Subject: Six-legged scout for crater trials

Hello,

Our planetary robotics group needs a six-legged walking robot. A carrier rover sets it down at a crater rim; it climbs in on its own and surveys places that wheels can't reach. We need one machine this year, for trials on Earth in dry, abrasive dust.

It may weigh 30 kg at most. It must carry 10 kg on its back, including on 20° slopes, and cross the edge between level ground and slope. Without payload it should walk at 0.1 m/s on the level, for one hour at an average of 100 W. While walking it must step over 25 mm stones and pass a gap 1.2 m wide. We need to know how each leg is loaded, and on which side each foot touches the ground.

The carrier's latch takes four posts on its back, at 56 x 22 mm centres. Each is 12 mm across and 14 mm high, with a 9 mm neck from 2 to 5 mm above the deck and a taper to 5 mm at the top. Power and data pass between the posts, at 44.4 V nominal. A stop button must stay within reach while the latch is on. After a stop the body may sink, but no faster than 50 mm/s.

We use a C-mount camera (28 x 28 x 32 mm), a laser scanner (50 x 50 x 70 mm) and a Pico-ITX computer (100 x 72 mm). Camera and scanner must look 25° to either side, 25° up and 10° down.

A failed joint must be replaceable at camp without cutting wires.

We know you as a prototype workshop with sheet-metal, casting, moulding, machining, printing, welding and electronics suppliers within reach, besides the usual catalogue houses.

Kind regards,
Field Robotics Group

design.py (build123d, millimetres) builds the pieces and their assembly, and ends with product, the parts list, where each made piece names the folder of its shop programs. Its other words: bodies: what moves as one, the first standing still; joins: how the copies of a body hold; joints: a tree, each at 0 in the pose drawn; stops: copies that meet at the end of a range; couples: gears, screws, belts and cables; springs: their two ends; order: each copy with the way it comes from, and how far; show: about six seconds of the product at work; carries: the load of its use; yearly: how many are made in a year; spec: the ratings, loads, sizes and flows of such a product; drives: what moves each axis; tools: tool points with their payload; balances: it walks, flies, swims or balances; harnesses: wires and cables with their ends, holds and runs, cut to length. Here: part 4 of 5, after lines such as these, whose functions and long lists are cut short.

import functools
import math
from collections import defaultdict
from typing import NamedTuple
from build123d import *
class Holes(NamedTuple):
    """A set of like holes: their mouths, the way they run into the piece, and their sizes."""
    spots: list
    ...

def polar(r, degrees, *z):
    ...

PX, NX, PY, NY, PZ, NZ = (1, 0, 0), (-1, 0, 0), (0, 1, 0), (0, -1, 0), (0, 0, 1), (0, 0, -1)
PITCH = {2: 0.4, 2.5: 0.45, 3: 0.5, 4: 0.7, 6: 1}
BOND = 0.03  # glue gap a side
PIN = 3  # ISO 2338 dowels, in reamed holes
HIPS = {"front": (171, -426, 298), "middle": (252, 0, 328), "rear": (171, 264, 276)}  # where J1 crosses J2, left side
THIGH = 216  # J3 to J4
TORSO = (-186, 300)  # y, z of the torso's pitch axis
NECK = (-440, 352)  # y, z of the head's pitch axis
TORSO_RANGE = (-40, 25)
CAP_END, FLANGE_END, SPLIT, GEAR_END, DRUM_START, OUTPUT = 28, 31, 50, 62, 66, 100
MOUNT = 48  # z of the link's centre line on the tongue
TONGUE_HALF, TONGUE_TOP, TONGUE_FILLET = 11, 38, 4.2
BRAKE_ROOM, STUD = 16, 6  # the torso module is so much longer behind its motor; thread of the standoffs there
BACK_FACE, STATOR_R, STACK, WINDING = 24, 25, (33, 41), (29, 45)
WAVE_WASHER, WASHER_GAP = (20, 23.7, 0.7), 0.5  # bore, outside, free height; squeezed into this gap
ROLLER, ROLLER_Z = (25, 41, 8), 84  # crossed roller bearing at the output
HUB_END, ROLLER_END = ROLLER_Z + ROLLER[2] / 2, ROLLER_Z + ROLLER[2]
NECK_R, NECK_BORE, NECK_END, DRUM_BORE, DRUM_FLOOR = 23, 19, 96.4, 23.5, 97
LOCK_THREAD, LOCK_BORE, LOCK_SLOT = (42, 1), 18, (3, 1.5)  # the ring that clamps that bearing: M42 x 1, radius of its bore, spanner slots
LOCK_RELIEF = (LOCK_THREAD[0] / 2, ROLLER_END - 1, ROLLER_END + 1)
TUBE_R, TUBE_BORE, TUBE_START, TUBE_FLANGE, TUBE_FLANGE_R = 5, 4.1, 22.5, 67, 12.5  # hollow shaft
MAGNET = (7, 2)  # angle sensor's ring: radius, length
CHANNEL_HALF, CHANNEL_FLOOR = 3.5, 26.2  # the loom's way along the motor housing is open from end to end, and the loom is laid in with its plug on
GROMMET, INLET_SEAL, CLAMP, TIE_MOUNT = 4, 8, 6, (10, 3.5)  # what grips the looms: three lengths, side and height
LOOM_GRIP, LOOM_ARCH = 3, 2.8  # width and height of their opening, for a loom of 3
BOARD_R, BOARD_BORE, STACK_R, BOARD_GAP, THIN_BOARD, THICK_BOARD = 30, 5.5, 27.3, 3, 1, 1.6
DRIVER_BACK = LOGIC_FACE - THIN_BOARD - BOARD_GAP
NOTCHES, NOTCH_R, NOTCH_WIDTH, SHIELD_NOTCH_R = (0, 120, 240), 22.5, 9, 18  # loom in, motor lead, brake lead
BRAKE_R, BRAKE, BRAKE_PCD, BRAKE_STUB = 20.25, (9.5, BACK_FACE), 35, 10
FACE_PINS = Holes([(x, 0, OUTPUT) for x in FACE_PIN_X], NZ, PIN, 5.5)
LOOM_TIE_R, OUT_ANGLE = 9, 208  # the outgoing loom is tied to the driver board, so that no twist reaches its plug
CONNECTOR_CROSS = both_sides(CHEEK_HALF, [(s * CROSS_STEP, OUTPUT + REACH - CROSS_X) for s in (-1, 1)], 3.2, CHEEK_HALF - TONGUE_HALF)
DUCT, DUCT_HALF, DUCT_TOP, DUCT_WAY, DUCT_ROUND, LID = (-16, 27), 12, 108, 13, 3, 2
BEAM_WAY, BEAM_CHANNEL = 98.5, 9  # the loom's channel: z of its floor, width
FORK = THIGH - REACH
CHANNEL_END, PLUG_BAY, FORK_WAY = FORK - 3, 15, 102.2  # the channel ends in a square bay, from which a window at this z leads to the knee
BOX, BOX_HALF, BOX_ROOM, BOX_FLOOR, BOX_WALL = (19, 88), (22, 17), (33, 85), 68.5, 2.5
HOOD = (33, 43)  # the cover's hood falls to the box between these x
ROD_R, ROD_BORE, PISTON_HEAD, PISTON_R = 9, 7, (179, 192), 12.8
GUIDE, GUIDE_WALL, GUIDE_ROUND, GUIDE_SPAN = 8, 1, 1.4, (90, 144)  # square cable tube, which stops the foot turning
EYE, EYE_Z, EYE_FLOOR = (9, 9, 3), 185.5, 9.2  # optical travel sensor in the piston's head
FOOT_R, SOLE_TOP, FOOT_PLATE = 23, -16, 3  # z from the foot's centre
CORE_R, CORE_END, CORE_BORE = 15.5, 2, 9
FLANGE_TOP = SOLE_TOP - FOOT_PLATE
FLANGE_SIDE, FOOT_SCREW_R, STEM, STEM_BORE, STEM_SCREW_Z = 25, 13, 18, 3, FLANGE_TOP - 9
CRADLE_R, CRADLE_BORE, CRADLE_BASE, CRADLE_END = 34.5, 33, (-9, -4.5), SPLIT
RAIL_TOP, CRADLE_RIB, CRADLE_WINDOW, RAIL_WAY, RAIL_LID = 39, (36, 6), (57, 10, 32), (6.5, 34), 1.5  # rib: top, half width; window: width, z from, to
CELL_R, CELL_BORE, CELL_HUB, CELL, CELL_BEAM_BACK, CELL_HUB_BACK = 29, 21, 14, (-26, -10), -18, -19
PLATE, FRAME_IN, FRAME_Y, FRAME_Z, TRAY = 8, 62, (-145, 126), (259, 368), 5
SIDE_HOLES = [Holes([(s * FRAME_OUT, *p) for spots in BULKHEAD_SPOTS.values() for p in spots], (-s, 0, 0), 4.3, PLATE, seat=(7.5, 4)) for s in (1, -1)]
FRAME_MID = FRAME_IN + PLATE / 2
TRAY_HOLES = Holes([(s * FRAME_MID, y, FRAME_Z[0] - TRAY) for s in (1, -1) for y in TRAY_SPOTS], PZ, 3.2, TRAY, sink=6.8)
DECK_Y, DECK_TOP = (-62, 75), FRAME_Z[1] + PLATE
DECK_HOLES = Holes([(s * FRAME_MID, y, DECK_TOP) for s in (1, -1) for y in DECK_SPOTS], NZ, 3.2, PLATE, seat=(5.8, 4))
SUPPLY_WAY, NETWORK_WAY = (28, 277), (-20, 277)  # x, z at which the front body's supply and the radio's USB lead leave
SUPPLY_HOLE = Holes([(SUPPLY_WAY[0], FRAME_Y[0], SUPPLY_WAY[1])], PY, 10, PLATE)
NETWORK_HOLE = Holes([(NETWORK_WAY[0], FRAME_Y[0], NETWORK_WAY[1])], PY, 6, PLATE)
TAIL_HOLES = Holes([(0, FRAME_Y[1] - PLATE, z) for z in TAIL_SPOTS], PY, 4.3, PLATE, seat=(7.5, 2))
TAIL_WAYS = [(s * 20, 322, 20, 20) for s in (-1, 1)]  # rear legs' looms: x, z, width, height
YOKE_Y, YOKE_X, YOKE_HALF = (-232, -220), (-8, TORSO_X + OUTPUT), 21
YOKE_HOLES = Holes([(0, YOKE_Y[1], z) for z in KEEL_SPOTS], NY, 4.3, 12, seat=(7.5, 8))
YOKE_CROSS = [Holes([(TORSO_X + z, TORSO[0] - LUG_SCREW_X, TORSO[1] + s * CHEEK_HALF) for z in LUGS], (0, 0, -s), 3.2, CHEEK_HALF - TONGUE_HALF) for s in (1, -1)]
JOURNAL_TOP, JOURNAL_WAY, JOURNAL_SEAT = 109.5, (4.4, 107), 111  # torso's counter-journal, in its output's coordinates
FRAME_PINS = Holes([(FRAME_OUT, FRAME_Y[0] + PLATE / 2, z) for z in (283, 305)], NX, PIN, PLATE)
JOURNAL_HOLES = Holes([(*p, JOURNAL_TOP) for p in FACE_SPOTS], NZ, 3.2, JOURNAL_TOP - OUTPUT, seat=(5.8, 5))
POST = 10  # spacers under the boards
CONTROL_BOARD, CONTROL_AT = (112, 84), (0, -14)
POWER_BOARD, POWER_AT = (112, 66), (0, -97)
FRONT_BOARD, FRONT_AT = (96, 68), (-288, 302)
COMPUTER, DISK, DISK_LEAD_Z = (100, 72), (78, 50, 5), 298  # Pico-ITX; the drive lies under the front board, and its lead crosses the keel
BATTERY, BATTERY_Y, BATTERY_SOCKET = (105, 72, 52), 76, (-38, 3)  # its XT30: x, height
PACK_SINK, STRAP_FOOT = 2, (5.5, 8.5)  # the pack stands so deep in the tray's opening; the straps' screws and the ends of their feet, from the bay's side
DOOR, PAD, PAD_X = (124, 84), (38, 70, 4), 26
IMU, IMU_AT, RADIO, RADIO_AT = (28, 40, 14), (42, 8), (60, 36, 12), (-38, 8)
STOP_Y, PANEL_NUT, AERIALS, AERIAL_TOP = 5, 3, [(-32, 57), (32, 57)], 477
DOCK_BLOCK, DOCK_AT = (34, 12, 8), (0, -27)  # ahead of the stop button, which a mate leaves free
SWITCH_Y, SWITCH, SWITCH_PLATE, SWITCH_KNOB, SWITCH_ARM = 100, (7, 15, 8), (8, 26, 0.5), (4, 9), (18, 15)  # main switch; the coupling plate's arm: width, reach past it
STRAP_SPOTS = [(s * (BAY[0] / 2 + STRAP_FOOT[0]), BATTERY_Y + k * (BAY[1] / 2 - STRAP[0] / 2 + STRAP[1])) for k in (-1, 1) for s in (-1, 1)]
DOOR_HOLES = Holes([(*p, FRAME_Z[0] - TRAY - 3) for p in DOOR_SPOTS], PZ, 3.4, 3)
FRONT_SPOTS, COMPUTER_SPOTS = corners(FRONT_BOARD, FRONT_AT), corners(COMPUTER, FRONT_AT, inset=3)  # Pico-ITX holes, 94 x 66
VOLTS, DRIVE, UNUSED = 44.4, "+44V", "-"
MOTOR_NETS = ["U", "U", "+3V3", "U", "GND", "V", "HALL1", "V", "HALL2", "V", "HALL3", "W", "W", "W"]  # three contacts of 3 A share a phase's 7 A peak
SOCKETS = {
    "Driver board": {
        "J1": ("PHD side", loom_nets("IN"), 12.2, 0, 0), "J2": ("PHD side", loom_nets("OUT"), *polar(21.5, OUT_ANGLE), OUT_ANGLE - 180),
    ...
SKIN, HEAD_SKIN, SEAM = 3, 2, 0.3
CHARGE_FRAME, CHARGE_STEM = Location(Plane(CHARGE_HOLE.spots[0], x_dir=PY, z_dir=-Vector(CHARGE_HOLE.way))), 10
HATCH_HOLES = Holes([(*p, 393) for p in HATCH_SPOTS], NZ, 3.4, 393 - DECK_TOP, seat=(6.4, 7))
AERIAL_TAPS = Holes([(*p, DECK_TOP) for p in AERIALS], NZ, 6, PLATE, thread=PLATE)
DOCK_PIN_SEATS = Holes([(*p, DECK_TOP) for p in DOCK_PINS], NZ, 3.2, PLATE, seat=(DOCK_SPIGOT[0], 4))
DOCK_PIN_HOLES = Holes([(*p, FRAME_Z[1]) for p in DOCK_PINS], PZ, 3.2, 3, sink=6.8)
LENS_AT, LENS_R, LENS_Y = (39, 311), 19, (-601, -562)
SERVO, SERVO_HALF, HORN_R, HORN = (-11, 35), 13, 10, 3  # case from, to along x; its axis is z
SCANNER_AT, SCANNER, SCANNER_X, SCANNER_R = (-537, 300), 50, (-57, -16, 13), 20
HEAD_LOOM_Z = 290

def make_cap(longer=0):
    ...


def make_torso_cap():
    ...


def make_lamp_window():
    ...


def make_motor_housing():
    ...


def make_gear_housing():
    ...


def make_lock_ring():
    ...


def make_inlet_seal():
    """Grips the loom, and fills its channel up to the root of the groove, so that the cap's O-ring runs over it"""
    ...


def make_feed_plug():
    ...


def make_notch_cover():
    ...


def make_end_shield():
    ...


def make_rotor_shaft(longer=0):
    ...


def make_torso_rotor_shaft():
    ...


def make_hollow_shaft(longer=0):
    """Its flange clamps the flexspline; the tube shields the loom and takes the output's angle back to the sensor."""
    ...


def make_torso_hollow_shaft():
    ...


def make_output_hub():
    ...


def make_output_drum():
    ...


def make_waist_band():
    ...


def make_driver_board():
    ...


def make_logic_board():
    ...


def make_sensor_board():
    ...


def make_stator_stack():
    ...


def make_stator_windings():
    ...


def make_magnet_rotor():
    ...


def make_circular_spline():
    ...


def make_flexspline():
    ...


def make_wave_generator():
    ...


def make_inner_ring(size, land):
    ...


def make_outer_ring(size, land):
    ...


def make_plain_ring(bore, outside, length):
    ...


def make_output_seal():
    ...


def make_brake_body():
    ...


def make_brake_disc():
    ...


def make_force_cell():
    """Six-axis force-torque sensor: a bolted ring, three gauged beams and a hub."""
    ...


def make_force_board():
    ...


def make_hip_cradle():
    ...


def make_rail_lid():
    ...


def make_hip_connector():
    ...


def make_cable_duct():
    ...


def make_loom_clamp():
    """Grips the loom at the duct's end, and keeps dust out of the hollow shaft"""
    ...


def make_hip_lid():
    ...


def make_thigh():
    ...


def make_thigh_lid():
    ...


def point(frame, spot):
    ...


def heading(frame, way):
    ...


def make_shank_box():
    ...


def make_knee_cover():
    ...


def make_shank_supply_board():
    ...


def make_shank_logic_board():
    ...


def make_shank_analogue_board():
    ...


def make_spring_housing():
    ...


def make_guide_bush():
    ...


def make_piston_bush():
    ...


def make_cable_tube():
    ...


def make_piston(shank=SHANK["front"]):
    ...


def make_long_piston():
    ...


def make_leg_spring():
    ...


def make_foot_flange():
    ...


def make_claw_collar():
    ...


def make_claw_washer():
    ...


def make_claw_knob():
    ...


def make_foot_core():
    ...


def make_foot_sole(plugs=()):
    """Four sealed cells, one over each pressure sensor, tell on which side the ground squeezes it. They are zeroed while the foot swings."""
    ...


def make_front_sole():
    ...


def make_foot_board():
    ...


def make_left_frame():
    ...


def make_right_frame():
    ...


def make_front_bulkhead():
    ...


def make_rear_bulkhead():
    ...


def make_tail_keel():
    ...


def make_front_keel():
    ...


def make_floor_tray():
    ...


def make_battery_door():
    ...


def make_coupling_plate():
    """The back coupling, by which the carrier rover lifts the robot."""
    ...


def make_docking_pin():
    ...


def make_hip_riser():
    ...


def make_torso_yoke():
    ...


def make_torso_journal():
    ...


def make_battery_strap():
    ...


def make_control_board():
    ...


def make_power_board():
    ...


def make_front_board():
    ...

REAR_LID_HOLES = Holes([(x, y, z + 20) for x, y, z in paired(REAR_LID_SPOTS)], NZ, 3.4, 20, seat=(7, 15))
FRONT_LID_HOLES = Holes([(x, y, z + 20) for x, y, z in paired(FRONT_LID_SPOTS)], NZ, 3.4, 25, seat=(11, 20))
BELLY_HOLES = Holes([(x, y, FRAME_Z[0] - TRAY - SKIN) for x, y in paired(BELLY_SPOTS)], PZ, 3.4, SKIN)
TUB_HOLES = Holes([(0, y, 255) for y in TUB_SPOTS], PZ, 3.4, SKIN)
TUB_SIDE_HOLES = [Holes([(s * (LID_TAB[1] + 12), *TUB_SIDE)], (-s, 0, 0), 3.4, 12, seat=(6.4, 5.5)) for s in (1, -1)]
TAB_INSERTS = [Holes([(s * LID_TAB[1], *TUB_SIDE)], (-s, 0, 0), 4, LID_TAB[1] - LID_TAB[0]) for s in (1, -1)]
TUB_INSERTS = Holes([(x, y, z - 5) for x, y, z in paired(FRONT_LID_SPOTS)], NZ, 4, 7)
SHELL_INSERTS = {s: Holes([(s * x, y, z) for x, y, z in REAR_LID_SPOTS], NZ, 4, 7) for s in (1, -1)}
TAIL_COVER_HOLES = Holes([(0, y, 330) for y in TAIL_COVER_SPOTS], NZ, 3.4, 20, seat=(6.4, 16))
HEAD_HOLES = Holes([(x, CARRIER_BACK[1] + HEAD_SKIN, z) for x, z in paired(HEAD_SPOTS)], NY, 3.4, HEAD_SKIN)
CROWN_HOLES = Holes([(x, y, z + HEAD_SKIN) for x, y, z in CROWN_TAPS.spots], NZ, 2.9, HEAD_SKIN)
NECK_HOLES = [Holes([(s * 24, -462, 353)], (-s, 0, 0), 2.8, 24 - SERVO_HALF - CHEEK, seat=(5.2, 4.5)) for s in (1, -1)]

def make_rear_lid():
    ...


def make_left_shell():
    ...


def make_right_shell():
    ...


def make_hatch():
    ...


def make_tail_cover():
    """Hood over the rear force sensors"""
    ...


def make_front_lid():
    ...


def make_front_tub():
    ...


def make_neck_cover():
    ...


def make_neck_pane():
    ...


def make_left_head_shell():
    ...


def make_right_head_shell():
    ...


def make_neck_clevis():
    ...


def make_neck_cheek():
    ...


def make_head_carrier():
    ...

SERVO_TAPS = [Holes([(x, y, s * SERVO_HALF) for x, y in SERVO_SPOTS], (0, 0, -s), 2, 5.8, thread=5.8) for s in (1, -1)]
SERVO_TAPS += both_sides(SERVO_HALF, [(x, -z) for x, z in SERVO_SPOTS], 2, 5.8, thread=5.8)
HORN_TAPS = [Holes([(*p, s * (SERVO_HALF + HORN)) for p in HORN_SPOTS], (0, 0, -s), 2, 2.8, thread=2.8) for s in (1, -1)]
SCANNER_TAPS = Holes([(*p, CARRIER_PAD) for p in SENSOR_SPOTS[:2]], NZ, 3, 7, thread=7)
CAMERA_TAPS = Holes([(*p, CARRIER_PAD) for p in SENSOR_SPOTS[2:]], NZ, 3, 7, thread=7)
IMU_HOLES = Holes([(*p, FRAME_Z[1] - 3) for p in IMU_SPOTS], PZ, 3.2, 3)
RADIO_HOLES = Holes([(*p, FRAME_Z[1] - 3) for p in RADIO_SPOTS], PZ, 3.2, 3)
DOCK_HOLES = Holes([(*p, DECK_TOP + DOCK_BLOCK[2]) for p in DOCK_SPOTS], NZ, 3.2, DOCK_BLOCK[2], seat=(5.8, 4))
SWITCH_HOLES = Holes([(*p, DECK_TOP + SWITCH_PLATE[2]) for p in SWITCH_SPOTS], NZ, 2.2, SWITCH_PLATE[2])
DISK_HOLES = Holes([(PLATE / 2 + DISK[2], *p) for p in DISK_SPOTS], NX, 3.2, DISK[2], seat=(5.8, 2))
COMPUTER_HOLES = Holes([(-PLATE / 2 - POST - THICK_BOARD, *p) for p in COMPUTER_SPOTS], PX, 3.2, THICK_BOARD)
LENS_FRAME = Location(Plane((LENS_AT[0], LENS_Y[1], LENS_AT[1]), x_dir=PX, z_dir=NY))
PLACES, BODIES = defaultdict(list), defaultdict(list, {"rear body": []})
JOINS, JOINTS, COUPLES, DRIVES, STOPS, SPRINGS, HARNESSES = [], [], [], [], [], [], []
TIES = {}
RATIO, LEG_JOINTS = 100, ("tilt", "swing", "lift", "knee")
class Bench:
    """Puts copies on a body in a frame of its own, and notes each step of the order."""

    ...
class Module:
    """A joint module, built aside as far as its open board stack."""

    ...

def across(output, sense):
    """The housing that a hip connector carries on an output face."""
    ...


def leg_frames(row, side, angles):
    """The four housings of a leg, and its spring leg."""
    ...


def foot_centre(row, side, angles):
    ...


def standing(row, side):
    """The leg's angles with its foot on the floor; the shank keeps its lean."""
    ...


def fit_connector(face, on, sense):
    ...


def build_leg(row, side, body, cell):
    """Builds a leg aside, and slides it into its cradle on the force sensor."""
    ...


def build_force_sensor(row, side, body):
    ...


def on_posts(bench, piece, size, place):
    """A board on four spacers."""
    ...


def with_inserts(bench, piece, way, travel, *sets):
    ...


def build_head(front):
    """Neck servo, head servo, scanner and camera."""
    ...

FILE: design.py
def build_robot():
    sides = ("left", "right")
    rear = Bench("rear body")
    rear.put("Floor tray")
    on_posts(rear, "Control board", CONTROL_BOARD, Pos(*CONTROL_AT, FRAME_Z[0]))
    on_posts(rear, "Power board", POWER_BOARD, Pos(*POWER_AT, FRAME_Z[0]))
    straps = rear.several("Battery strap", [Pos(0, y, FRAME_Z[0]) * Rot(0, 0, 180 * (y < BATTERY_Y)) for _, y in STRAP_SPOTS[::2]], PZ, 70)
    rear.screws("Screw M3x8", Holes([(*p, FRAME_Z[0] + 4) for p in STRAP_SPOTS], NZ, 3.4, 0), travel=70)
    tail = rear.aside()
    tail.put("Rear bulkhead")
    tail.put("Tail keel", PY)
    tail.screws("Screw M4x12", TAIL_HOLES)
    rear.fit("tail", tail, PZ, 70)

    waist = rear.aside()
    bulkhead = waist.put("Front bulkhead")
    waist.put("Grommet 10", NY, place=Location(Plane(SUPPLY_HOLE.spots[0], z_dir=PY)), join=(bulkhead, "glue"))
    waist.put("Long grommet 6", NY, place=Location(Plane(NETWORK_HOLE.spots[0], z_dir=PY)), join=(bulkhead, "glue"))
    seat = waist.on(place=Location(Plane((0, FRAME_Y[0] + OUTPUT, TORSO[1]), x_dir=PX, z_dir=NY)))
    fit_connector(seat, bulkhead, 1)
    torso = Module("torso", across(seat.frame, 1), rear.body, "front body", 180, TORSO_RANGE, BRAKE_ROOM)
    torso.mount(waist)
    seat.screws("Screw M3x10", *CONNECTOR_CROSS)
    keel = waist.aside("front body")
    yoke = keel.put("Torso yoke")
    keel.tie_mount("supply", yoke, (SUPPLY_WAY[0], sum(YOKE_Y) / 2, TORSO[1] - YOKE_HALF), NZ, NY)
    keel.tie_mount("torso loom", yoke, (YOKE_X[1], sum(YOKE_Y) / 2, TORSO[1]), PX, NY)
    keel.tie_mount("network", yoke, (YOKE_X[0], sum(YOKE_Y) / 2, TORSO[1] - 12), NX, PZ)
    keel.put("Front keel", NY)
    keel.screws("Screw M4x12", YOKE_HOLES)
    keel.put("Solid-state drive", PX, 70)
    keel.screws("Button screw M3x8", DISK_HOLES, travel=70)
    on_posts(keel, "Front board", FRONT_BOARD, Location(Plane((PLATE / 2, *FRONT_AT), x_dir=PY, z_dir=PX)))
    keel.several("Spacer 10", [Location(Plane((-PLATE / 2, *p), z_dir=NX)) for p in COMPUTER_SPOTS], NX)
    keel.put("Computer", NX)
    keel.screws("Screw M3x16", COMPUTER_HOLES)
    waist.fit("front frame", keel, NY, 40)
    waist.on("front body").screws("Screw M3x10", *YOKE_CROSS)
    end = Bench("front body", torso.output, waist.steps)
    end.pins("Dowel pin 3x8", FACE_PINS._replace(spots=FACE_PINS.spots[:1]), torso.drum, FACE_PINS.depth - 0.3)
    journal = end.put("Torso journal", PZ)
    end.screws("Screw M3x10", JOURNAL_HOLES)
    inner, _ = end.bearing("Torso bearing", Pos(0, 0, JOURNAL_SEAT), end.body, rear.body, PZ)
    JOINS.append([inner, journal, "press"])
    torso.close(waist)
    rear.fit("waist", waist, PZ, 70)

    rear.put("Right frame", NX)
    rear.put("Left frame", PX)
    rear.screws("Screw M4x12", *SIDE_HOLES)
    rear.pins("Dowel pin 3x16", FRAME_PINS, bulkhead, 2 * PLATE)
    rear.screws("Countersunk screw M3x10", TRAY_HOLES)
    deck = rear.aside()
    deck.put("Coupling plate")
    deck.several("Docking pin", [Pos(p) for p in DOCK_PIN_SEATS.spots], PZ)
    deck.screws("Countersunk screw M3x10", DOCK_PIN_HOLES)
    deck.put("Dock contacts", PZ)
    deck.screws("Screw M3x10", DOCK_HOLES)
    deck.put("Stop button", PZ, 60, Pos(0, STOP_Y, DECK_TOP))
    deck.put("Stop button nut", NZ, place=Pos(0, STOP_Y, FRAME_Z[1] - PANEL_NUT))
    deck.put("Main switch", PZ)
    deck.screws("Screw M2x5", SWITCH_HOLES)
    deck.put("Inertial unit", NZ)
    deck.put("Radio", NZ)
    deck.screws("Screw M3x8", IMU_HOLES, RADIO_HOLES)
    deck.several("Aerial", [Pos(p) for p in AERIAL_TAPS.spots], PZ)
    rear.fit("back coupling", deck, PZ, 50)
    rear.screws("Screw M3x10", DECK_HOLES)

    front = rear.on("front body")
    carrier = {"front": front, "middle": rear, "rear": rear}
    cells = {(row, side): build_force_sensor(row, side, carrier[row]) for row in HIPS for side in sides}
    for (row, side), cell in cells.items():
        if row != "middle":
            build_leg(row, side, carrier[row], cell)
    with_inserts(rear, "Left shell", PX, 130, SHELL_INSERTS[1])
    flank = with_inserts(rear, "Right shell", NX, 130, SHELL_INSERTS[-1]).on(place=CHARGE_FRAME)
    flank.put("Charging socket", PZ)
    flank.put("Charging socket nut", NZ, 20, Pos(0, 0, -SKIN - PANEL_NUT))
    rear.screws("Button screw M3x8", BELLY_HOLES)
    for (row, side), cell in cells.items():
        if row == "middle":
            build_leg(row, side, carrier[row], cell)
    build_head(front)
    wire_bodies(torso)
    wire_head()

    with_inserts(front, "Front tub", NZ, 120, TUB_INSERTS)
    front.screws("Button screw M3x8", TUB_HOLES)
    with_inserts(front, "Front lid", PZ, 60, *TAB_INSERTS)
    front.screws("Screw M3x10", FRONT_LID_HOLES)
    front.screws("Screw M3x12", *TUB_SIDE_HOLES)
    head = front.on("head")
    head.put("Right head shell", NX, 80)
    head.put("Left head shell", PX, 80)
    head.screws("Button screw M3x6", HEAD_HOLES, travel=15)
    head.screws("Button screw M2.5x6", CROWN_HOLES)
    head.step([head.copy("Lens barrel", LENS_FRAME), head.copy("Lens glass", LENS_FRAME)], NY)
    neck = front.on("neck")
    hood = neck.aside()
    hood.put("Neck pane", PZ, join=(hood.put("Neck cover"), "glue"))
    neck.fit("neck cover", hood, PZ, 60)
    neck.screws("Button screw M2.5x6", *NECK_HOLES)
    rear.put("Tail cover", PZ, 110)
    rear.screws("Screw M3x10", TAIL_COVER_HOLES)
    rear.put("Rear lid", PZ, 150)
    rear.screws("Screw M3x10", REAR_LID_HOLES)
    rear.put("Hatch", PZ, 110)
    rear.screws("Button screw M3x16", HATCH_HOLES)
    bay = Pos(0, BATTERY_Y, FRAME_Z[0] - PACK_SINK)
    pack, band = rear.put("Battery", NZ, 70, bay), rear.copy("Battery band", bay)
    rear.steps.append({"put": [band], "in_place": "tied"})
    JOINS.extend([band, held, "tie"] for held in (pack, *straps))
    door = rear.aside()
    plate = door.put("Battery door")
    for s in (-1, 1):
        door.put("Battery pad", PZ, place=Pos(s * PAD_X, BATTERY_Y, FRAME_Z[0] - TRAY), join=(plate, "glue"))
    rear.fit("battery door", door, NZ, 40)
    rear.screws("Button screw M3x8", DOOR_HOLES)
    return rear.steps


# ---- Wiring
# Rails: the pack gives 44.4 V through a 7 A fuse and a transistor that the main switch opens; the dock or the charger's socket charges it ahead of that transistor.
# The power board makes 5 V 4 A (computer, sensors, radio, logic) and 12 V 2 A behind it.
# The drive rail, 44.4 V 6 A, passes two more transistors in series, one for each contact of the stop button. By an AWG18 lead each it feeds the control board
# (middle and rear legs, torso) and the front board (front legs). Each port has its own 2.5 A fuse.
# The controller holds a port to 2 A, a board to 4 A and the rail to 6 A; walking takes 2 A in all.
# Stop: each contact clears a latch, which tells the controller at once by the stop link, and opens its transistor and the head servos' 12 V half a second later.
# The rail then rests on 12 V, 1.3 A, so that the joints' sensors, turn counts and links live on. Under 35 V each driver board blocks its high sides, shorts its motor
# and lets the torso brake close; the body sinks by 40 mm a second at most. Only a restart command sets the latches again, one by one, with each transistor read back.
# Each motor and its Hall sensors: lead to J3 of its own driver board, 2.7 A without end, 7 A peak. Torso brake: lead to J4 there, pulsed to 24 V.
# Each angle magnet is read by its sensor board, and the logic board keeps the turns in an FRAM. The looms run from J2 of one driver board to J1 of the next.
# Foot board and travel sensor: 3.3 V and I2C from the shank. Force sensors, inertial unit, radio and dock: RS-485. Camera, scanner and the radio's network link: USB.

# Through a joint the loom is not stranded or covered: the two power wires and the four twisted pairs lie loose in the shaft, untwisted in the pose as drawn.
# A whole turn either way is 3850 degrees a metre on the 93 that lie on the axis; loose AWG26 bears 3950, AWG28 4400.
LOOM = [("AWG26 red PTFE flex", 2), ("AWG26 black PTFE flex", 2),
        *[(f"AWG28 {colour} PTFE flex", 0.01) for pair in ("blue", "orange", "green", "brown") for colour in (pair, "white")]]
LOOM_R, COMPUTER_MOUTH, PEAK_AMPS = 1.7, -PLATE / 2 - POST - 6, 7


def four_wires(gauge, amps=0.1):
    return [(f"AWG{gauge} {colour} PTFE", load) for colour, load in (("red", amps), ("black", amps), ("green", 0.01), ("white", 0.01))]


def wires(a, b, nets, sizes, far_nets=None, skip=0):
    """Pin to pin; at the second end so many pins further on."""
    return [[net if net == far else f"{net}>{far}", f"{a}.{k + 1}", f"{b}.{k + 1 + skip}", *size]
            for k, (net, far, size) in enumerate(zip(nets, far_nets or nets, sizes)) if far != UNUSED]


def socket(board, ref, **more):
    return {"board": board, "ref": ref, **more}


def nets_of(end):
    return SOCKETS[end["board"].rsplit("-", 1)[0]][end["ref"]][1] if "board" in end else None


def over(end, height):
    """The point so far above a board's socket."""
    piece, number = end["board"].rsplit("-", 1)
    return Bench(None, PLACES[piece][int(number) - 1]).at(*SOCKETS[piece][end["ref"]][2:4], height)


WORLD = Bench(None)


def outlet(unit, by, at, out, bench=WORLD, **more):
    return {"on": unit, "by": by, "at": bench.at(*at), "out": bench.way(out), **more}


def hold(piece, at, along, bench=WORLD, **more):
    return {"by": "tape", "on": piece, "at": bench.at(*at), "along": bench.way(along), **more}


def lead(name, after, a, *way, sizes=LOOM, nets=None, cover="twisted", cable=None, loose=0):
    """A harness without branches: an end, then free lengths, points and holds in turn, and the other end. Its cover begins after so many holds."""
    *way, b = way
    holds = {f"hold {k + 1}": item for k, item in enumerate(item for item in way if isinstance(item, dict))}
    names = iter(holds)
    run = ["a", *[next(names) if isinstance(item, dict) else item for item in way], "b"]
    start = run.index(f"hold {loose}") if loose else 0
    runs = [run[:start + 1]] * bool(loose) + [{"via": run[start:], "cover": cover} if cover and not cable else run]
    inside = {"cables": [{**cable, "from": "a", "to": "b"}]} if cable else {"wires": wires("a", "b", nets or nets_of(a) or nets_of(b), sizes, nets_of(b))}
    HARNESSES.append({"name": name, "after": after, "ends": {"a": a, "b": b}, "holds": holds, "runs": runs, **inside})


THREADED = {"fitted_in_place": True, "keyed": "by its label"}  # the housing goes on after the contacts have been drawn through


def gripped(piece, at, along, bench=WORLD, **more):
    return {"by": piece, "at": bench.at(*at), "along": bench.way(along), **more}


def tied(name, radius):
    mount, bench = TIES[name]
    return {"tie": mount, "at": bench.at(0, 0, TIE_MOUNT[1] + radius), "along": bench.way(PX)}

def inlet(module):
    """From the tongue's channel through the seal and the notches of the boards."""
    middle = CHANNEL_FLOOR + LOOM_ARCH / 2
    return [module.case.at(middle + 0.2, 0, BACK_FACE + INLET_SEAL + 3), gripped(module.seal, (middle, 0, BACK_FACE + INLET_SEAL / 2), NZ, module.case, after=module.seal),
            25 + module.longer, module.stack.at(26.5, 0, 16), module.stack.at(24.5, 0, 11), socket(module.board, "J1", keyed="by its label", after=module.mounted)]


def into(module):
    return [module.case.at(TONGUE_TOP, 0, MOUNT), module.case.at(29.5, 0, 43), *inlet(module)]


def out_of(module, length):
    """Through the hollow shaft, where it takes the joint's twist. It is threaded on the bench, and stays with its module as a tail with a plug."""
    stack = module.stack
    tie = {"tie": module.board, "at": stack.at(*polar(LOOM_TIE_R, -OUT_ANGLE, DRIVER_BACK - THICK_BOARD - LOOM_R)), "along": stack.way(polar(-1, -OUT_ANGLE, 0))}
    return [socket(module.board, "J2", **THREADED), 5, tie, length, stack.at(0, 0, 19), module.case.at(0, 0, OUTPUT - 5)]


def wire_motor(module):
    angle = NOTCHES[2]
    phases, halls = {"U": "brown", "V": "orange", "W": "yellow"}, {"+3V3": "red", "GND": "black", "HALL1": "green", "HALL2": "blue", "HALL3": "white"}
    sizes = [(f"AWG24 {phases[net]} PTFE", round(PEAK_AMPS / MOTOR_NETS.count(net), 1)) if net in phases else (f"AWG28 {halls[net]} PTFE", 0.02) for net in MOTOR_NETS]
    lead(f"{module.name} motor lead", module.last, outlet(module.windings, "lead", polar(22, angle, WINDING[0]), polar(0.6, angle, -0.8), module.case), 26 + module.longer,
         module.case.at(*polar(26, angle, 21)), module.stack.at(*polar(26.5, angle, 15)), module.stack.at(*polar(24.5, angle, 11)),
         socket(module.board, "J3", **THREADED), sizes=sizes, cover=None)


def wire_foot(leg, shank, down, end, board, foot_board, eye, tube):
    ankle, after = [end.at(0, 0, FLANGE_TOP - STEM - 2), end.at(0, 0, FLANGE_TOP)], f"@{leg} ankle"
    stem = (down.frame.inverse() * end.frame).position.Z + FLANGE_TOP - STEM
    top, wall = PISTON_HEAD[1], ROD_BORE - 1
    coil = [down.at(*polar(4, 90 * k, top + (stem - top) * k / 14)) for k in range(2, 13)]  # takes up the stroke
    potted = hold(tube, (GUIDE / 2 - GUIDE_WALL - 0.9, 0, GUIDE_SPAN[1] - 2), PZ, down, by="glue", after=tube)  # a plug of silicone in the tube's mouth
    lead(f"{leg} foot lead", after, socket(board, "J2"), 105, shank.at(58, -7, 94), shank.at(66, -4, 92), shank.at(78, 0, 85),
         down.at(0, 0, BOX_ROOM[1]), potted, round(stem - 81), down.at(0, 0, top), *coil, *ankle,
         socket(foot_board, "J1", **THREADED), sizes=[(f"{size} flex", load) for size, load in four_wires(30, 0.03)])
    spare = [end.at(*polar(CORE_BORE - 1.5, 60 * k, SOLE_TOP + 3 + 0.6 * k)) for k in range(1, 7)]  # lets the board be plugged before it is set
    lead(f"{leg} travel sensor lead", after, outlet(eye, "lead", (EYE_FLOOR, 0, EYE_Z - 1), (-0.8, 0, 0.6), down), round(stem - 110), down.at(wall, 0, EYE_Z + 6),
         down.at(wall, 0, stem - 14), *ankle, *spare, socket(foot_board, "J2", **THREADED), sizes=four_wires(32, 0.02))


def wire_leg(modules, thigh, shank, beam, clamps, end):
    tilt, swing, lift, knee = modules
    for module in modules:
        wire_motor(module)
    for near, far in ((tilt, swing), (swing, lift)):
        lead(f"{near.name} loom", near.last, *out_of(near, 130), *into(far), loose=2)
    at_hip, at_knee = (gripped(clamp, (DUCT[1] - CLAMP / 2, 0, OUTPUT + LOOM_ARCH / 2), PX, bench, after=clamp) for clamp, bench in zip(clamps, (thigh, shank)))
    midway = hold(beam, (THIGH / 2, 0, BEAM_WAY + LOOM_R), PX, thigh, after=beam)
    lead(f"{lift.name} loom", lift.last, *out_of(lift, 125), thigh.at(7, 0, 104), at_hip, 85, midway, 96, thigh.at(FORK - 4, 0, FORK_WAY), *into(knee), loose=2)
    lead(f"{knee.name} loom", knee.last, *out_of(knee, 125), shank.at(7, 0, 104), at_knee, 32, shank.at(HOOD[0], 0, 102.5), shank.at(HOOD[1] - 2, -1, 97), end, loose=2)


def wire_hip(row, side, tilt, cradle, cell):
    """A leg's feed and its force sensor's lead, from their ports."""
    s, leg, hip, left = 1 if side == "left" else -1, f"{row} {side}", tilt.case, side == "left"
    late, early = {"after": f"@{leg} leg"}, {"after": f"@{leg} force sensor"}
    board, first, second = {"front": ("Front board-1", 4, 6), "middle": ("Control board-1", 2, 7), "rear": ("Control board-1", 4, 9)}[row]
    port, gauge = socket(board, f"J{first - left}", keyed="by its label", **late), socket(board, f"J{second - left}", keyed="by its label", **early)
    notch, keel = [hip.at(CELL_R + 2, 0, CELL[0] + 3), hip.at(CELL_BORE, 0, CELL[0] + 3)], PLATE / 2 + LOOM_R
    if row == "front":
        z = 308 if left else 291
        feed = [60, over(port, 20), [27, -340, z], hold("Front keel-1", (keel, -352, z), NY, **late), 80 if left else 85, *([] if left else [[0, -376, 292]]), [s * 13, -385, 296]]
        z = 315 if left else 283
        sense = [60, over(gauge, 17), [25, -341, z], hold("Front keel-1", (keel, -352, z), NY, **early), 76 if left else 82, *([] if left else [[0, -386, 298]]), *notch]
    elif row == "middle":
        frame = f"{side.title()} frame-1"
        feed = [72, over(port, 22), [s * 46, 28, 314], hold(frame, (s * FRAME_MID, 34 + LOOM_R, 324), (s, 0, 0), **late), 67, [s * 85, 39, 327]]
        sense = [66, over(gauge, 22), [s * 52, 4, 316], hold(frame, (s * FRAME_MID, 12.8, HIPS[row][2]), (s, 0, 0), **early), 29, hip.at(12, 0, CELL[0] - 2)]
    else:
        wall, sill = FRAME_Y[1] - PLATE / 2, TAIL_WAYS[0][1] - TAIL_WAYS[0][3] / 2
        feed = [136, over(port, 30), [s * 22, 45, 318], hold("Rear bulkhead-1", (s * 22, wall, sill + LOOM_R), PY, **late), 53, hold("Tail keel-1", (s * keel, 170, 313), (0, 0.96, -0.28), **late), 106, [s * 13, 222, 278]]
        sense = [140, over(gauge, 30), [s * 9, 45, 318], hold("Rear bulkhead-1", (s * 11, wall, sill + 10), PY, **early), 50, hold("Tail keel-1", (s * keel, 170, 321), (0, 0.96, -0.28), **early), 108, [s * 11, 192, 312], [s * 11, 212, 292], *notch]
    rail = RAIL_WAY[1] + LOOM_R
    lead(f"{leg} feed", tilt.last, port, *feed, hip.at(rail, 0, CRADLE_BASE[0] - 1), hold(cradle, (rail, 0, 20), PZ, hip, **late), 29,
         hip.at(35, 0, 35.5), hip.at(31.6, 0, 37.3), *inlet(tilt))
    lead(f"{leg} force lead", cell, gauge, *sense, socket(cell, "J1"), sizes=four_wires(30))


def wire_bodies(torso):
    control, power, front = "Control board-1", "Power board-1", "Front board-1"
    wire_motor(torso)
    angle, end = NOTCHES[1], Bench(None, torso.output)
    lead("brake lead", torso.last, outlet(torso.brake, "lead", polar(BRAKE_R, angle, 14), polar(1, angle, 0), torso.case), 35, torso.stack.at(*polar(26, angle, 22)),
         torso.stack.at(*polar(25, angle - 3, 11)), socket(torso.board, "J4"), sizes=four_wires(26, 0.3)[:2])
    lead("torso feed", "Hip connector-1", socket(control, "J5", after="@waist", keyed="by its label"), 142, [0, -62, 298], [0, FRAME_Y[0] + PLATE, TORSO[1]], *into(torso))
    late = {"after": "@front frame"}
    trunk, (x, z) = socket(front, "J1", keyed="by its label", **late), SUPPLY_WAY
    lead("torso loom", torso.last, *out_of(torso, 160), end.at(6, 0, 104), {**tied("torso loom", LOOM_R), **late}, 56, over(trunk, 26), trunk, loose=2)
    lead("front supply", "@waist", socket(power, "J3", **THREADED), 56, [x, -112, 298], gripped("Grommet 10-1", (x, FRAME_Y[0] + PLATE / 2, z), NY), 108, [x, -170, 257], [x, -200, 256],
         tied("supply", 2.8), 52, [46, -243, 280], socket(front, "J2", **THREADED), cover="braid",
         sizes=[(f"AWG{size} flex", load) for size, load in (("22 red", 2.8), ("22 black", 2.2), ("22 yellow", 1), ("18 black", 5.6), ("18 orange", 4))])
    x, z = NETWORK_WAY
    lead("network lead", "@waist", outlet("Radio-1", "JST SH 4", (RADIO_AT[0] + 10, -4, FRAME_Z[1] - RADIO[2]), NZ, row=PX, after="@back coupling"), 70, [-44, -4, 328],
         hold("Right frame-1", (1.2 - FRAME_IN, -32, 325), NY, after="Right frame-1"), 135, [-40, -70, 320], [x, -105, 300],
         gripped("Long grommet 6-1", (x, FRAME_Y[0] + PLATE / 2, z), NY), 115, [x, -170, 259], [x, -205, 257], tied("network", 1), 60, [-26, -228, 302], [-36, -238, 294],
         outlet("Computer-1", "JST GH 4", (COMPUTER_MOUTH, FRONT_AT[0] + 44, FRONT_AT[1] - 12), NX, row=PZ, **THREADED),
         sizes=[(f"{size} flex", load) for size, load in four_wires(28)], nets=["VBUS", "GND", "NET_P", "NET_N"])
    lead("control supply", "Battery strap-2", socket(power, "J2"), 44, [-34, -60, 302], socket(control, "J10"), cover=None,
         sizes=[(f"AWG18 {colour} silicone", load) for colour, load in (("orange", 4), ("black", 2.6), ("black", 2.6), ("red", 1.2))])
    pack = socket(power, "J1")
    lead("battery lead", "Right frame-1", outlet("Battery-1", "XT30", (BATTERY_SOCKET[0], BATTERY_Y, FRAME_Z[0] - PACK_SINK + BATTERY[2] + BATTERY_SOCKET[1]), PZ, row=PY), 150, [-48, 55, 350],
         hold("Right frame-1", (2.5 - FRAME_IN, -25, 304), NY), 100, over(pack, 42), pack, sizes=[(f"AWG18 {colour} silicone", 6) for colour in ("black", "red")], cover=None)

    deck, under = "@back coupling", FRAME_Z[1]
    lead("stop lead", "Stop button nut-1", outlet("Stop button-1", "solder", (0, STOP_Y, DECK_TOP - 30), NZ, row=PX, pitch=3.5), 110, [2, -30, 322],
         socket(power, "J4", after=deck), sizes=four_wires(24, 0.01))
    lead("stop link", "Battery strap-2", socket(power, "J7"), 50, [21.5, -60, 298], socket(control, "J14"), sizes=2 * four_wires(28, 0.01), cover=None)
    lead("main switch lead", "Main switch-1", outlet("Main switch-1", "solder", (0, SWITCH_Y, DECK_TOP - SWITCH[2]), NZ, row=PY, pitch=5), 90, [8, 84, 350],
         hold("Coupling plate-1", (18, 30, under - 1.2), NY), 150, [13, -8, 352], [-11, -56, 318], socket(power, "J6", after=deck), sizes=four_wires(24, 0.01)[:2])
    lead("charging lead", "Dock contacts-1", outlet("Dock contacts-1", "lead", (-3, DOCK_AT[1], DECK_TOP), NZ), 150, [-10, -42, 350], [-30, -100, 322],
         socket(power, "J5", after=deck), sizes=four_wires(22, 2.4)[:2])
    lead("charger lead", "Charging socket nut-1", outlet("Charging socket-1", "lead", (0, 0, -CHARGE_STEM), NZ, Bench(None, CHARGE_FRAME)), 115, [-76, -86, 292], [-64, -108, 304],
         [-46, -122, 306], socket(power, "J8", after="@right shell"), sizes=four_wires(22, 2.4)[:2])
    lead("dock data lead", "Dock contacts-1", outlet("Dock contacts-1", "lead", (3, DOCK_AT[1], DECK_TOP), NZ), 120, [14, -20, 345], [44, -24, 310],
         socket(control, "J13", after=deck), sizes=four_wires(28)[2:])
    lead("inertial unit lead", deck, outlet("Inertial unit-1", "JST GH 4", (IMU_AT[0] - 6, IMU_AT[1] - 14, under - IMU[2]), NZ, row=PX), 90, socket(control, "J11", keyed="by its label"), sizes=four_wires(28))
    lead("radio lead", deck, outlet("Radio-1", "JST GH 4", (RADIO_AT[0], -14, under - RADIO[2]), NZ, row=PX), 80, socket(control, "J12", keyed="by its label"), sizes=four_wires(28, 0.4))
    for k, (x, y) in enumerate(AERIALS):
        lead(f"aerial lead {k + 1}", "Aerial-2", outlet(f"Aerial-{k + 1}", "lead", (x, y, under), NZ), 50 + 35 * k, [0.9 * x - 6, y - 10, under - 18],
             outlet("Radio-1", "U.FL", (RADIO_AT[0] + 12 * k, 24, under - RADIO[2]), NZ, exit=PY), cable={"kind": "coax 1.13", "d": 1.13})

    lead("computer lead", "Computer-1", socket(front, "J7"), 130, [30, -270, 346], [0, -262, 354], [-34, -248, 338],
         outlet("Computer-1", "JST XH 5", (COMPUTER_MOUTH, FRONT_AT[0] + 44, FRONT_AT[1] + 12), NX, row=PZ), sizes=[*four_wires(22, 2.6)[:2], *four_wires(28)[2:], ("AWG22 black PTFE", 1.3)])
    spare = [[-1.5 * k, FRONT_AT[0] + y, DISK_LEAD_Z + z] for k, (y, z) in enumerate(((9, 0), (0, 7), (-9, 0), (0, -6)))]  # lets the computer be plugged before it is set
    lead("drive lead", "Solid-state drive-1", outlet("Solid-state drive-1", "lead", (PLATE / 2, FRONT_AT[0] - 2, DISK_LEAD_Z - 6), (-0.6, 0.8, 0)), 56, *spare,
         outlet("Computer-1", "JST SH 6", (-PLATE / 2 - POST, FRONT_AT[0] + 6, DISK_LEAD_Z), PX, row=PZ),
         sizes=four_wires(30, 0.2) + four_wires(30)[2:], nets=["+5V", "GND", "TX_P", "TX_N", "RX_P", "RX_N"])


def wire_head():
    usb, bus, belly = ["+5V", "GND", "D_P", "D_N"], SOCKETS["Front board"]["J8"][1], NECK[1] - SERVO_HALF
    servo = [(f"AWG26 {colour} PTFE", load) for colour, load in (("black", 0.5), ("red", 0.5), ("white", 0.01))]
    HARNESSES.append({
        "name": "head loom", "after": "@head unit",
        "ends": {"camera": outlet("Camera-1", "JST SH 4", (LENS_AT[0] - 6, LENS_Y[1] + 32, LENS_AT[1] - 9), PY, row=PX),
                 "scanner": outlet("Laser scanner-1", "lead", (-24, SCANNER_AT[0] + SCANNER / 2, HEAD_LOOM_Z), (0.8, 0.6, 0)),
                 "computer": outlet("Computer-1", "JST GH 8", (COMPUTER_MOUTH, FRONT_AT[0] - 44, FRONT_AT[1] + 12), NX, row=PZ)},
        "holds": {"fork": {"at": [0, -504, HEAD_LOOM_Z], "along": PY}, "neck": tied(("neck", -1), 1.3), "clevis": tied(("clevis", -1), 1.3)},
        "runs": [{"via": ["camera", 48, [16, -513, 294], "fork"], "cover": "twisted"}, {"via": ["scanner", 27, "fork"], "cover": "twisted"},
                 {"via": ["fork", 82, [0, -484, HEAD_LOOM_Z + 3], [-3, -476, 318], "neck", 68, [-11, -430, 334], "clevis", 92, [-10, -360, 325], [-30, -345, 318], "computer"], "cover": "twisted"}],
        "wires": wires("camera", "computer", usb, four_wires(30, 0.3)) + wires("scanner", "computer", usb[:2] + ["S_P", "S_N"], four_wires(30, 0.5), skip=4)})
    HARNESSES.append({
        "name": "servo bus", "after": "@head unit",
        "ends": {"pitch": outlet("Servo case-1", "lead", (10, -471, belly), (0, 0.8, -0.6)), "pan": outlet("Servo case-2", "lead", (3, -480, belly), (0, 0.8, -0.6)),
                 "board": socket("Front board-1", "J8")},
        "holds": {"neck": tied(("neck", 1), 1.4), "clevis": tied(("clevis", 1), 1.4)},
        "runs": [["pitch", 16, "neck"], ["pan", 25, "neck", 68, [11, -430, 334], "clevis", 128, [10, -360, 323], [22, -340, 340], [32, -312, 340], "board"]],
        "wires": wires("pitch", "board", bus, servo) + wires("pan", "board", bus, servo)})


ORDER = build_robot()
STRIDE, STEP_HEIGHT, BEAT = 100, 50, 0.25  # mm, mm, seconds to lift a foot or set it down
FOOTING, FAN = 130, {"front": -40, "middle": 0, "rear": 40}


def stepping(legs, back=0, up=0, lean=0, spread=0, torso=0):
    """The joint values that put these legs' feet so far back and up from where they walk, or that share of the way out to the spread pose,
    with J1 leant and the body that carries them pitched by so many degrees."""
    move = {}
    for row, side in legs:
        s, start = 1 if side == "left" else -1, standing(row, side)
        upright, far, near = math.copysign(90, start[0]), foot_centre(row, side, start), Vector(s * (HIPS[row][0] + FOOTING), HIPS[row][1] + FAN[row], FOOT_R)
        aim = (near + (far - near) * spread + Vector(0, back, up) - Vector(0, *TORSO)).rotate(Axis.X, -torso) + Vector(0, *TORSO)
        angles, used = [upright + (start[0] - upright) * spread + s * lean, *start[1:]], (1, 2, 3)
        for share in (0.2, 0.4, 0.6, 0.8, 1, 1, 1):
            frames, foot = leg_frames(row, side, angles), foot_centre(row, side, angles)
            a, b, c = (Vector(heading(frames[k], PZ)).cross(foot - frames[k].position) for k in used)
            for k, normal in zip(used, (b.cross(c), c.cross(a), a.cross(b))):
                angles[k] += math.degrees((far + (aim - far) * share - foot).dot(normal) / a.dot(b.cross(c)))
        move.update({f"{row} {side} {joint}": round(now - before, 1) for joint, now, before in zip(LEG_JOINTS, angles, start)})
    return move


def gait():
    """It draws its feet in two at a time, walks as under load and on slopes, one leg at a time, while it looks round, and raises its front body for a slope."""
    wave = [(row, side) for side in ("left", "right") for row in ("rear", "middle", "front")]

    def foot(k, time=0):
        """Where the k-th foot of the wave is after so many steps."""
        since = (time - k) % len(wave)
        return {"up": STEP_HEIGHT} if since == 0.5 else {"back": STRIDE * ((since - 1) % len(wave) / (len(wave) - 1) - 0.5)}

    def legs(places):
        return {joint: value for k, place in places.items() for joint, value in stepping([wave[k]], **place).items()}

    gather = [legs({k: {"up": STEP_HEIGHT, "spread": 0.5} if lifted else foot(k) for k in pair}) for pair in ((2, 3), (5, 1), (4, 0)) for lifted in (True, False)]
    walk = [{**legs({k: foot(k, beat / 2) for k in range(len(wave))}), "head pan": round(25 * math.sin(math.pi * beat / len(wave)))} for beat in range(1, 2 * len(wave) + 1)]
    climb = [{"torso": -rise, "head pitch": rise, **legs({k: {**foot(k), **({"lean": rise, "torso": -rise} if row == "front" else {"lean": rise / 3})} for k, (row, _) in enumerate(wave)})}
             for rise in (7.5, 15, 7.5, 0)]
    return [{"move": move, "seconds": beats * BEAT} for moves, beats in ((gather, 1.6), (walk, 1), (climb, 1.2)) for move in moves]


def made(piece, material="aluminium 7075-T6", finish="#8a7d64 anodised aluminium"):
    return {piece: {"folder": piece.lower().replace(" ", "_"), "material": material, "finish": finish}}


def bought(piece, name, material, finish, grams, *taps, male=()):
    threads = [{"male": False, "d": h.d, "pitch": PITCH[h.d], "from": p, "to": tuple(Vector(p) + Vector(h.way) * h.thread)} for h in taps for p in h.spots]
    if male:
        threads.append({"male": True, "d": male[0], "pitch": male[1], "from": [0, 0, 0], "to": [0, 0, -male[2]]})
    return {piece: {"bought": name, "material": material, "finish": finish, "grams": grams, **({"threads": threads} if threads else {})}}


MOTOR = "frameless brushless motor 50 x 8, 48 V, 140 W, 0.28 N m, Hall sensors"
GEAR = "strain wave reducer, light hollow cup set 14, 100 to 1, 28 N m peak"
CROSSED = "crossed roller ring RE 2508, 25 x 41 x 8, preloaded"
HOLDING = "spring-applied brake 0.28 N m, 24 V, bore 15, 40.5 x 14.5"
BUS_SERVO = "bus servo 46 x 26 x 26, 12 V, 2.5 N m"
LENS = "C-mount lens 4.2 mm"
STOP = "latching stop button 16 mm, two positively opening gold contacts"  # releasing it starts nothing
CHARGER = "M8 panel socket with two leads and dust cap, 60 V 4 A"
PIECES = {}
for entry in [
    *[made(p) for p in ("Cap", "Torso cap", "Motor housing", "Gear housing", "Thigh", "Shank box", "Spring housing", "Piston", "Long piston", "Foot flange", "Claw collar", "Claw washer")],
    *[made(p, finish="#7a6852 anodised aluminium") for p in ("Output drum", "Hip connector", "Notch cover", "Cable duct")],
    *[made(p, finish="#a39270 anodised aluminium") for p in ("Hip cradle", "Rail lid", "Left frame", "Tail keel", "Floor tray", "Coupling plate", "Hip riser")],
    made("Thigh lid"),
    *[made(p, finish="#1b1b1d anodised aluminium") for p in ("Right frame", "Front bulkhead", "Rear bulkhead", "Front keel", "Torso yoke", "Torso journal",
                                                           "Battery door", "Neck clevis", "Neck cheek", "Head carrier")],
    *[made(p, finish="aluminium") for p in ("End shield", "Rotor shaft", "Torso rotor shaft", "Output hub", "Lock ring", "Foot core")],
    made("Cable tube", "aluminium 6063-T6", "aluminium"),
    *[made(p, "stainless steel 303", "stainless steel") for p in ("Hollow shaft", "Torso hollow shaft", "Docking pin")],
    made("Force cell", "stainless steel 420", "stainless steel"),  # from bar that comes quenched and tempered
    *[made(p, "PTFE", "#b89a5a plastic") for p in ("Guide bush", "Piston bush")],
    made("Leg spring", "spring steel", "steel"),
    made("Foot sole", "rubber NR", "#33312e rubber"),
    *[made(p, "PA12", "#17181a paint") for p in ("Rear lid", "Left shell", "Right shell", "Hatch", "Tail cover", "Front lid", "Front tub", "Neck cover", "Left head shell", "Right head shell")],
    *[made(p, "PA12", "black plastic") for p in ("Hip lid", "Knee cover", "Battery strap")],
    made("Waist band", "PA12", "#7d8286 plastic"),
    *[made(p, "rubber EPDM", "black rubber") for p in ("Loom clamp", "Inlet seal", "Feed plug")],
    made("Lamp window", "resin", "#1c1412 clear"),  # smoked; the lamps shine through it
    made("Neck pane", "acrylic", "#15131c plastic"),
    made("Claw knob", finish="#b5805c anodised aluminium"),
    made("Front sole", "rubber NR", "#33312e rubber"),
    *[made(f"{p} board", "FR4", "green") for p in ("Driver", "Logic", "Sensor", "Shank supply", "Shank logic", "Shank analogue", "Foot", "Force", "Control", "Power", "Front")],
    bought("Stator stack", MOTOR, "laminated silicon steel", "steel", 35),
    bought("Stator windings", MOTOR, "copper, potted", "copper", 26),
    bought("Magnet rotor", MOTOR, "steel ring with neodymium magnets", "nickel", 26),
    bought("Circular spline", GEAR, "cast iron", "grey steel", 30),
    bought("Flexspline", GEAR, "alloy steel", "bright steel", 12),
    bought("Wave generator", GEAR, "bearing steel", "bright steel", 18),
    bought("Output bearing inner ring", CROSSED, "bearing steel", "bright steel", 20),
    bought("Output bearing outer ring", CROSSED, "bearing steel", "bright steel", 28),
    bought("Wave washer", "wave washer for a 24 mm bearing, 20 x 23.7, 30 N at 0.5", "spring steel", "blackened steel", 0.3),
    bought("Output seal", "X-ring rotary seal 44 x 1.8", "rubber FKM", "black rubber", 0.6),
    bought("Angle magnet", "ring magnet 14 x 10 x 2, magnetised across", "neodymium", "nickel", 1.1),
    bought("Brake body", HOLDING, "mild steel S235", "zinc steel", 110),
    bought("Brake disc", HOLDING, "steel hub, disc with linings", "blackened steel", 10),
    bought("Spacer 3", "spacer sleeve 2.2 x 4 x 3", "aluminium", "aluminium", 0.07),
    bought("Spacer 10", "spacer sleeve 3.2 x 6 x 10", "aluminium", "aluminium", 0.4),
    bought("Grommet 6", "cable sleeve 3 x 6 x 4", "rubber EPDM", "black rubber", 0.1),
    bought("Long grommet 6", "cable sleeve 1.8 x 6 x 8", "rubber EPDM", "black rubber", 0.2),
    bought("Grommet 10", "cable sleeve 5 x 10 x 8", "rubber EPDM", "black rubber", 0.6),
    bought("Tie mount", "adhesive cable tie mount 10 x 10", "PA6", "black plastic", 0.2),
    bought("Standoff", "hexagon standoff M2 x 16, male and female", "brass", "nickel", 1.6, Holes([(0, 0, BRAKE_ROOM)], NZ, 2, 8, thread=8), male=(2, 0.4, STUD)),
    bought("Strain gauge", "silicon strain gauge array 1 kohm, gauge factor 140, two matched half bridges, four leads", "polyimide foil", "#b06a1e plastic", 0.05),
    bought("Travel sensor", "optical motion sensor module 9 x 9, 3.3 V", "plastic", "black plastic", 0.5),
    bought("Servo case", BUS_SERVO, "plastic", "black plastic", 58, *SERVO_TAPS),
    bought("Neck servo horn", BUS_SERVO, "aluminium", "aluminium", 8, *HORN_TAPS),
    bought("Head servo horn", BUS_SERVO, "aluminium", "aluminium", 6, HORN_TAPS[0]),
    bought("Laser scanner", "laser scanner 50 x 50 x 70, 5 V 2.5 W", "plastic", "black plastic", 160, SCANNER_TAPS),
    bought("Camera", "C-mount camera 28 x 28 x 32, 5 V 1.5 W", "aluminium", "black paint", 45, CAMERA_TAPS),
    bought("Lens barrel", LENS, "aluminium", "black paint", 55, male=(25.4, 0.794, 4)),
    bought("Lens glass", LENS, "glass", "#1d2140 plastic", 15),
    bought("Computer", "Pico-ITX single-board computer 1.6 GHz, 5 V 8 W, with heat sink", "FR4 and aluminium", "#1f5f3a plastic", 190),
    bought("Solid-state drive", "solid-state drive 256 GB, 1.8 inch, 5 V 1 W", "aluminium", "grey paint", 45),
    bought("Battery", "lithium polymer battery 12S, 44.4 V 2900 mAh, with protection board and thermistor", "lithium polymer cells", "blue plastic", 895),
    bought("Battery pad", "self-adhesive foam pad 38 x 70 x 4", "foam", "black rubber", 1.2),
    bought("Battery band", "hook-and-loop strap 12 x 300", "nylon webbing", "black fabric", 2),
    bought("Inertial unit", "inertial measurement unit, 5 V 0.4 W", "aluminium", "orange paint", 40),
    bought("Radio", "WLAN radio module with two aerial ports, 5 V 2 W", "aluminium", "grey paint", 45),
    bought("Aerial", "rod aerial 2.4 GHz with bulkhead stud and pigtail", "plastic", "black plastic", 14, male=(6, 1, PLATE)),
    bought("Dock contacts", "spring contact block, 4 poles, 60 V 5 A", "plastic", "black plastic", 8),
    bought("Stop button", STOP, "plastic", "#b8404a plastic", 18, male=(16, 1, 14)),
    bought("Stop button nut", STOP, "brass", "nickel", 3),
    bought("Charging socket", CHARGER, "brass", "black plastic", 7, male=(8, 0.5, CHARGE_STEM)),
    bought("Charging socket nut", CHARGER, "brass", "nickel", 1.4),
    bought("Main switch", "slide switch with mounting plate, one contact, 60 V 0.3 A", "plastic", "black plastic", 3),
]:
    PIECES.update(entry)
PIECES["Wave washer"]["flexible"] = PIECES["Battery band"]["flexible"] = True
for piece, male, start in (("Lock ring", True, ROLLER_END), ("Gear housing", False, LOCK_RELIEF[2])):
    PIECES[piece]["threads"] = [{"male": male, "d": LOCK_THREAD[0], "pitch": LOCK_THREAD[1], "from": [0, 0, start], "to": [0, 0, NECK_END]}]
PIECES["Camera"]["threads"].append({"male": False, "d": 25.4, "pitch": 0.794, "from": point(LENS_FRAME, (0, 0, 0)), "to": point(LENS_FRAME, (0, 0, -5))})
for piece, d, pitch in (("Stop button nut", 16, 1), ("Charging socket nut", 8, 0.5)):
    PIECES[piece]["threads"] = [{"male": False, "d": d, "pitch": pitch, "from": [0, 0, 0], "to": [0, 0, PANEL_NUT]}]
PIECES.update({f"{unit} bearing {part} ring": {"bought": f"BEARING {size}"} for unit, size in (("Rotor", 6802), ("Torso", 6801)) for part in ("inner", "outer")})
PIECES.update({"Cap O-ring": {"bought": "ORING 60x1"}, "Insert M3": {"bought": "INSERT M3x5"}, "Dowel pin": {"bought": "ISO2338 2x8"}})
PIECES.update({f"Dowel pin {PIN}x{length}": {"bought": f"ISO2338 {PIN}x{length}"} for length in (8, 16, 24)})
STANDARDS = {"Screw": "ISO4762 {} 12.9", "Button screw": "ISO7380 {} 10.9", "Countersunk screw": "ISO10642 {} 10.9"}  # in metal they go in with medium threadlocker, as the lock rings do
PIECES.update({piece: {"bought": standard.format(piece.split()[-1]), "finish": "zinc steel"} for piece in PLACES for kind, standard in STANDARDS.items() if piece.startswith(kind)})


def copies(piece, shape):
    return [place * shape for place in PLACES[piece]]


if __name__ == "__main__":
    assembly = Compound(children=[
        *copies("Cap", make_cap()),  # Cap
        *copies("Torso cap", make_torso_cap()),  # Torso cap
        *copies("Motor housing", make_motor_housing()),  # Motor housing
        *copies("Gear housing", make_gear_housing()),  # Gear housing
        *copies("Thigh", make_thigh()),  # Thigh
        *copies("Shank box", make_shank_box()),  # Shank box
        *copies("Spring housing", make_spring_housing()),  # Spring housing
        *copies("Piston", make_piston()),  # Piston
        *copies("Long piston", make_long_piston()),  # Long piston
        *copies("Foot flange", make_foot_flange()),  # Foot flange
        *copies("Claw collar", make_claw_collar()),  # Claw collar
        *copies("Claw washer", make_claw_washer()),  # Claw washer
        *copies("Output drum", make_output_drum()),  # Output drum
        *copies("Hip connector", make_hip_connector()),  # Hip connector
        *copies("Notch cover", make_notch_cover()),  # Notch cover
        *copies("Cable duct", make_cable_duct()),  # Cable duct
        *copies("Hip cradle", make_hip_cradle()),  # Hip cradle
        *copies("Rail lid", make_rail_lid()),  # Rail lid
        *copies("Left frame", make_left_frame()),  # Left frame
        *copies("Tail keel", make_tail_keel()),  # Tail keel
        *copies("Floor tray", make_floor_tray()),  # Floor tray
        *copies("Coupling plate", make_coupling_plate()),  # Coupling plate
        *copies("Hip riser", make_hip_riser()),  # Hip riser
        *copies("Thigh lid", make_thigh_lid()),  # Thigh lid
        *copies("Right frame", make_right_frame()),  # Right frame
        *copies("Front bulkhead", make_front_bulkhead()),  # Front bulkhead
        *copies("Rear bulkhead", make_rear_bulkhead()),  # Rear bulkhead
        *copies("Front keel", make_front_keel()),  # Front keel
        *copies("Torso yoke", make_torso_yoke()),  # Torso yoke
        *copies("Torso journal", make_torso_journal()),  # Torso journal
        *copies("Battery door", make_battery_door()),  # Battery door
        *copies("Neck clevis", make_neck_clevis()),  # Neck clevis
        *copies("Neck cheek", make_neck_cheek()),  # Neck cheek
        *copies("Head carrier", make_head_carrier()),  # Head carrier
        *copies("End shield", make_end_shield()),  # End shield
        *copies("Rotor shaft", make_rotor_shaft()),  # Rotor shaft
        *copies("Torso rotor shaft", make_torso_rotor_shaft()),  # Torso rotor shaft
        *copies("Output hub", make_output_hub()),  # Output hub
        *copies("Lock ring", make_lock_ring()),  # Lock ring
        *copies("Foot core", make_foot_core()),  # Foot core
        *copies("Cable tube", make_cable_tube()),  # Cable tube
        *copies("Hollow shaft", make_hollow_shaft()),  # Hollow shaft
        *copies("Torso hollow shaft", make_torso_hollow_shaft()),  # Torso hollow shaft
        *copies("Docking pin", make_docking_pin()),  # Docking pin
        *copies("Force cell", make_force_cell()),  # Force cell
        *copies("Guide bush", make_guide_bush()),  # Guide bush
        *copies("Piston bush", make_piston_bush()),  # Piston bush
        *copies("Leg spring", make_leg_spring()),  # Leg spring
        *copies("Foot sole", make_foot_sole()),  # Foot sole
        *copies("Rear lid", make_rear_lid()),  # Rear lid
        *copies("Left shell", make_left_shell()),  # Left shell
        *copies("Right shell", make_right_shell()),  # Right shell
        *copies("Hatch", make_hatch()),  # Hatch
        *copies("Tail cover", make_tail_cover()),  # Tail cover
        *copies("Front lid", make_front_lid()),  # Front lid
        *copies("Front tub", make_front_tub()),  # Front tub
        *copies("Neck cover", make_neck_cover()),  # Neck cover
        *copies("Left head shell", make_left_head_shell()),  # Left head shell
        *copies("Right head shell", make_right_head_shell()),  # Right head shell
        *copies("Hip lid", make_hip_lid()),  # Hip lid
        *copies("Knee cover", make_knee_cover()),  # Knee cover
        *copies("Battery strap", make_battery_strap()),  # Battery strap
        *copies("Waist band", make_waist_band()),  # Waist band
        *copies("Loom clamp", make_loom_clamp()),  # Loom clamp
        *copies("Inlet seal", make_inlet_seal()),  # Inlet seal
        *copies("Feed plug", make_feed_plug()),  # Feed plug
        *copies("Lamp window", make_lamp_window()),  # Lamp window
        *copies("Neck pane", make_neck_pane()),  # Neck pane
        *copies("Claw knob", make_claw_knob()),  # Claw knob
        *copies("Front sole", make_front_sole()),  # Front sole
        *copies("Driver board", make_driver_board()),  # Driver board
        *copies("Logic board", make_logic_board()),  # Logic board
        *copies("Sensor board", make_sensor_board()),  # Sensor board
        *copies("Shank supply board", make_shank_supply_board()),  # Shank supply board
        *copies("Shank logic board", make_shank_logic_board()),  # Shank logic board
        *copies("Shank analogue board", make_shank_analogue_board()),  # Shank analogue board
        *copies("Foot board", make_foot_board()),  # Foot board
        *copies("Force board", make_force_board()),  # Force board
        *copies("Control board", make_control_board()),  # Control board
        *copies("Power board", make_power_board()),  # Power board
        *copies("Front board", make_front_board()),  # Front board
        *copies("Stator stack", make_stator_stack()),  # Stator stack
        *copies("Stator windings", make_stator_windings()),  # Stator windings
        *copies("Magnet rotor", make_magnet_rotor()),  # Magnet rotor
        *copies("Circular spline", make_circular_spline()),  # Circular spline
        *copies("Flexspline", make_flexspline()),  # Flexspline
        *copies("Wave generator", make_wave_generator()),  # Wave generator
        *copies("Output bearing inner ring", make_inner_ring(ROLLER, 33)),  # Output bearing inner ring
        *copies("Output bearing outer ring", make_outer_ring(ROLLER, 33)),  # Output bearing outer ring
        *copies("Wave washer", make_plain_ring(*WAVE_WASHER)),  # Wave washer
        *copies("Output seal", make_output_seal()),  # Output seal
        *copies("Angle magnet", make_plain_ring(2 * (TUBE_R + BOND), 2 * MAGNET[0], MAGNET[1])),  # Angle magnet
        *copies("Brake body", make_brake_body()),  # Brake body
        *copies("Brake disc", make_brake_disc()),  # Brake disc
        *copies("Spacer 3", make_plain_ring(2.2, 4, BOARD_GAP)),  # Spacer 3
        *copies("Spacer 10", make_plain_ring(3.2, 6, POST)),  # Spacer 10
        *copies("Grommet 6", make_plain_ring(LOOM_GRIP, GUIDE - 2 * GUIDE_WALL, GROMMET)),  # Grommet 6

        *copies("Long grommet 6", make_plain_ring(1.8, NETWORK_HOLE.d, PLATE)),  # Long grommet 6
        *copies("Grommet 10", make_plain_ring(5, SUPPLY_HOLE.d, PLATE)),  # Grommet 10
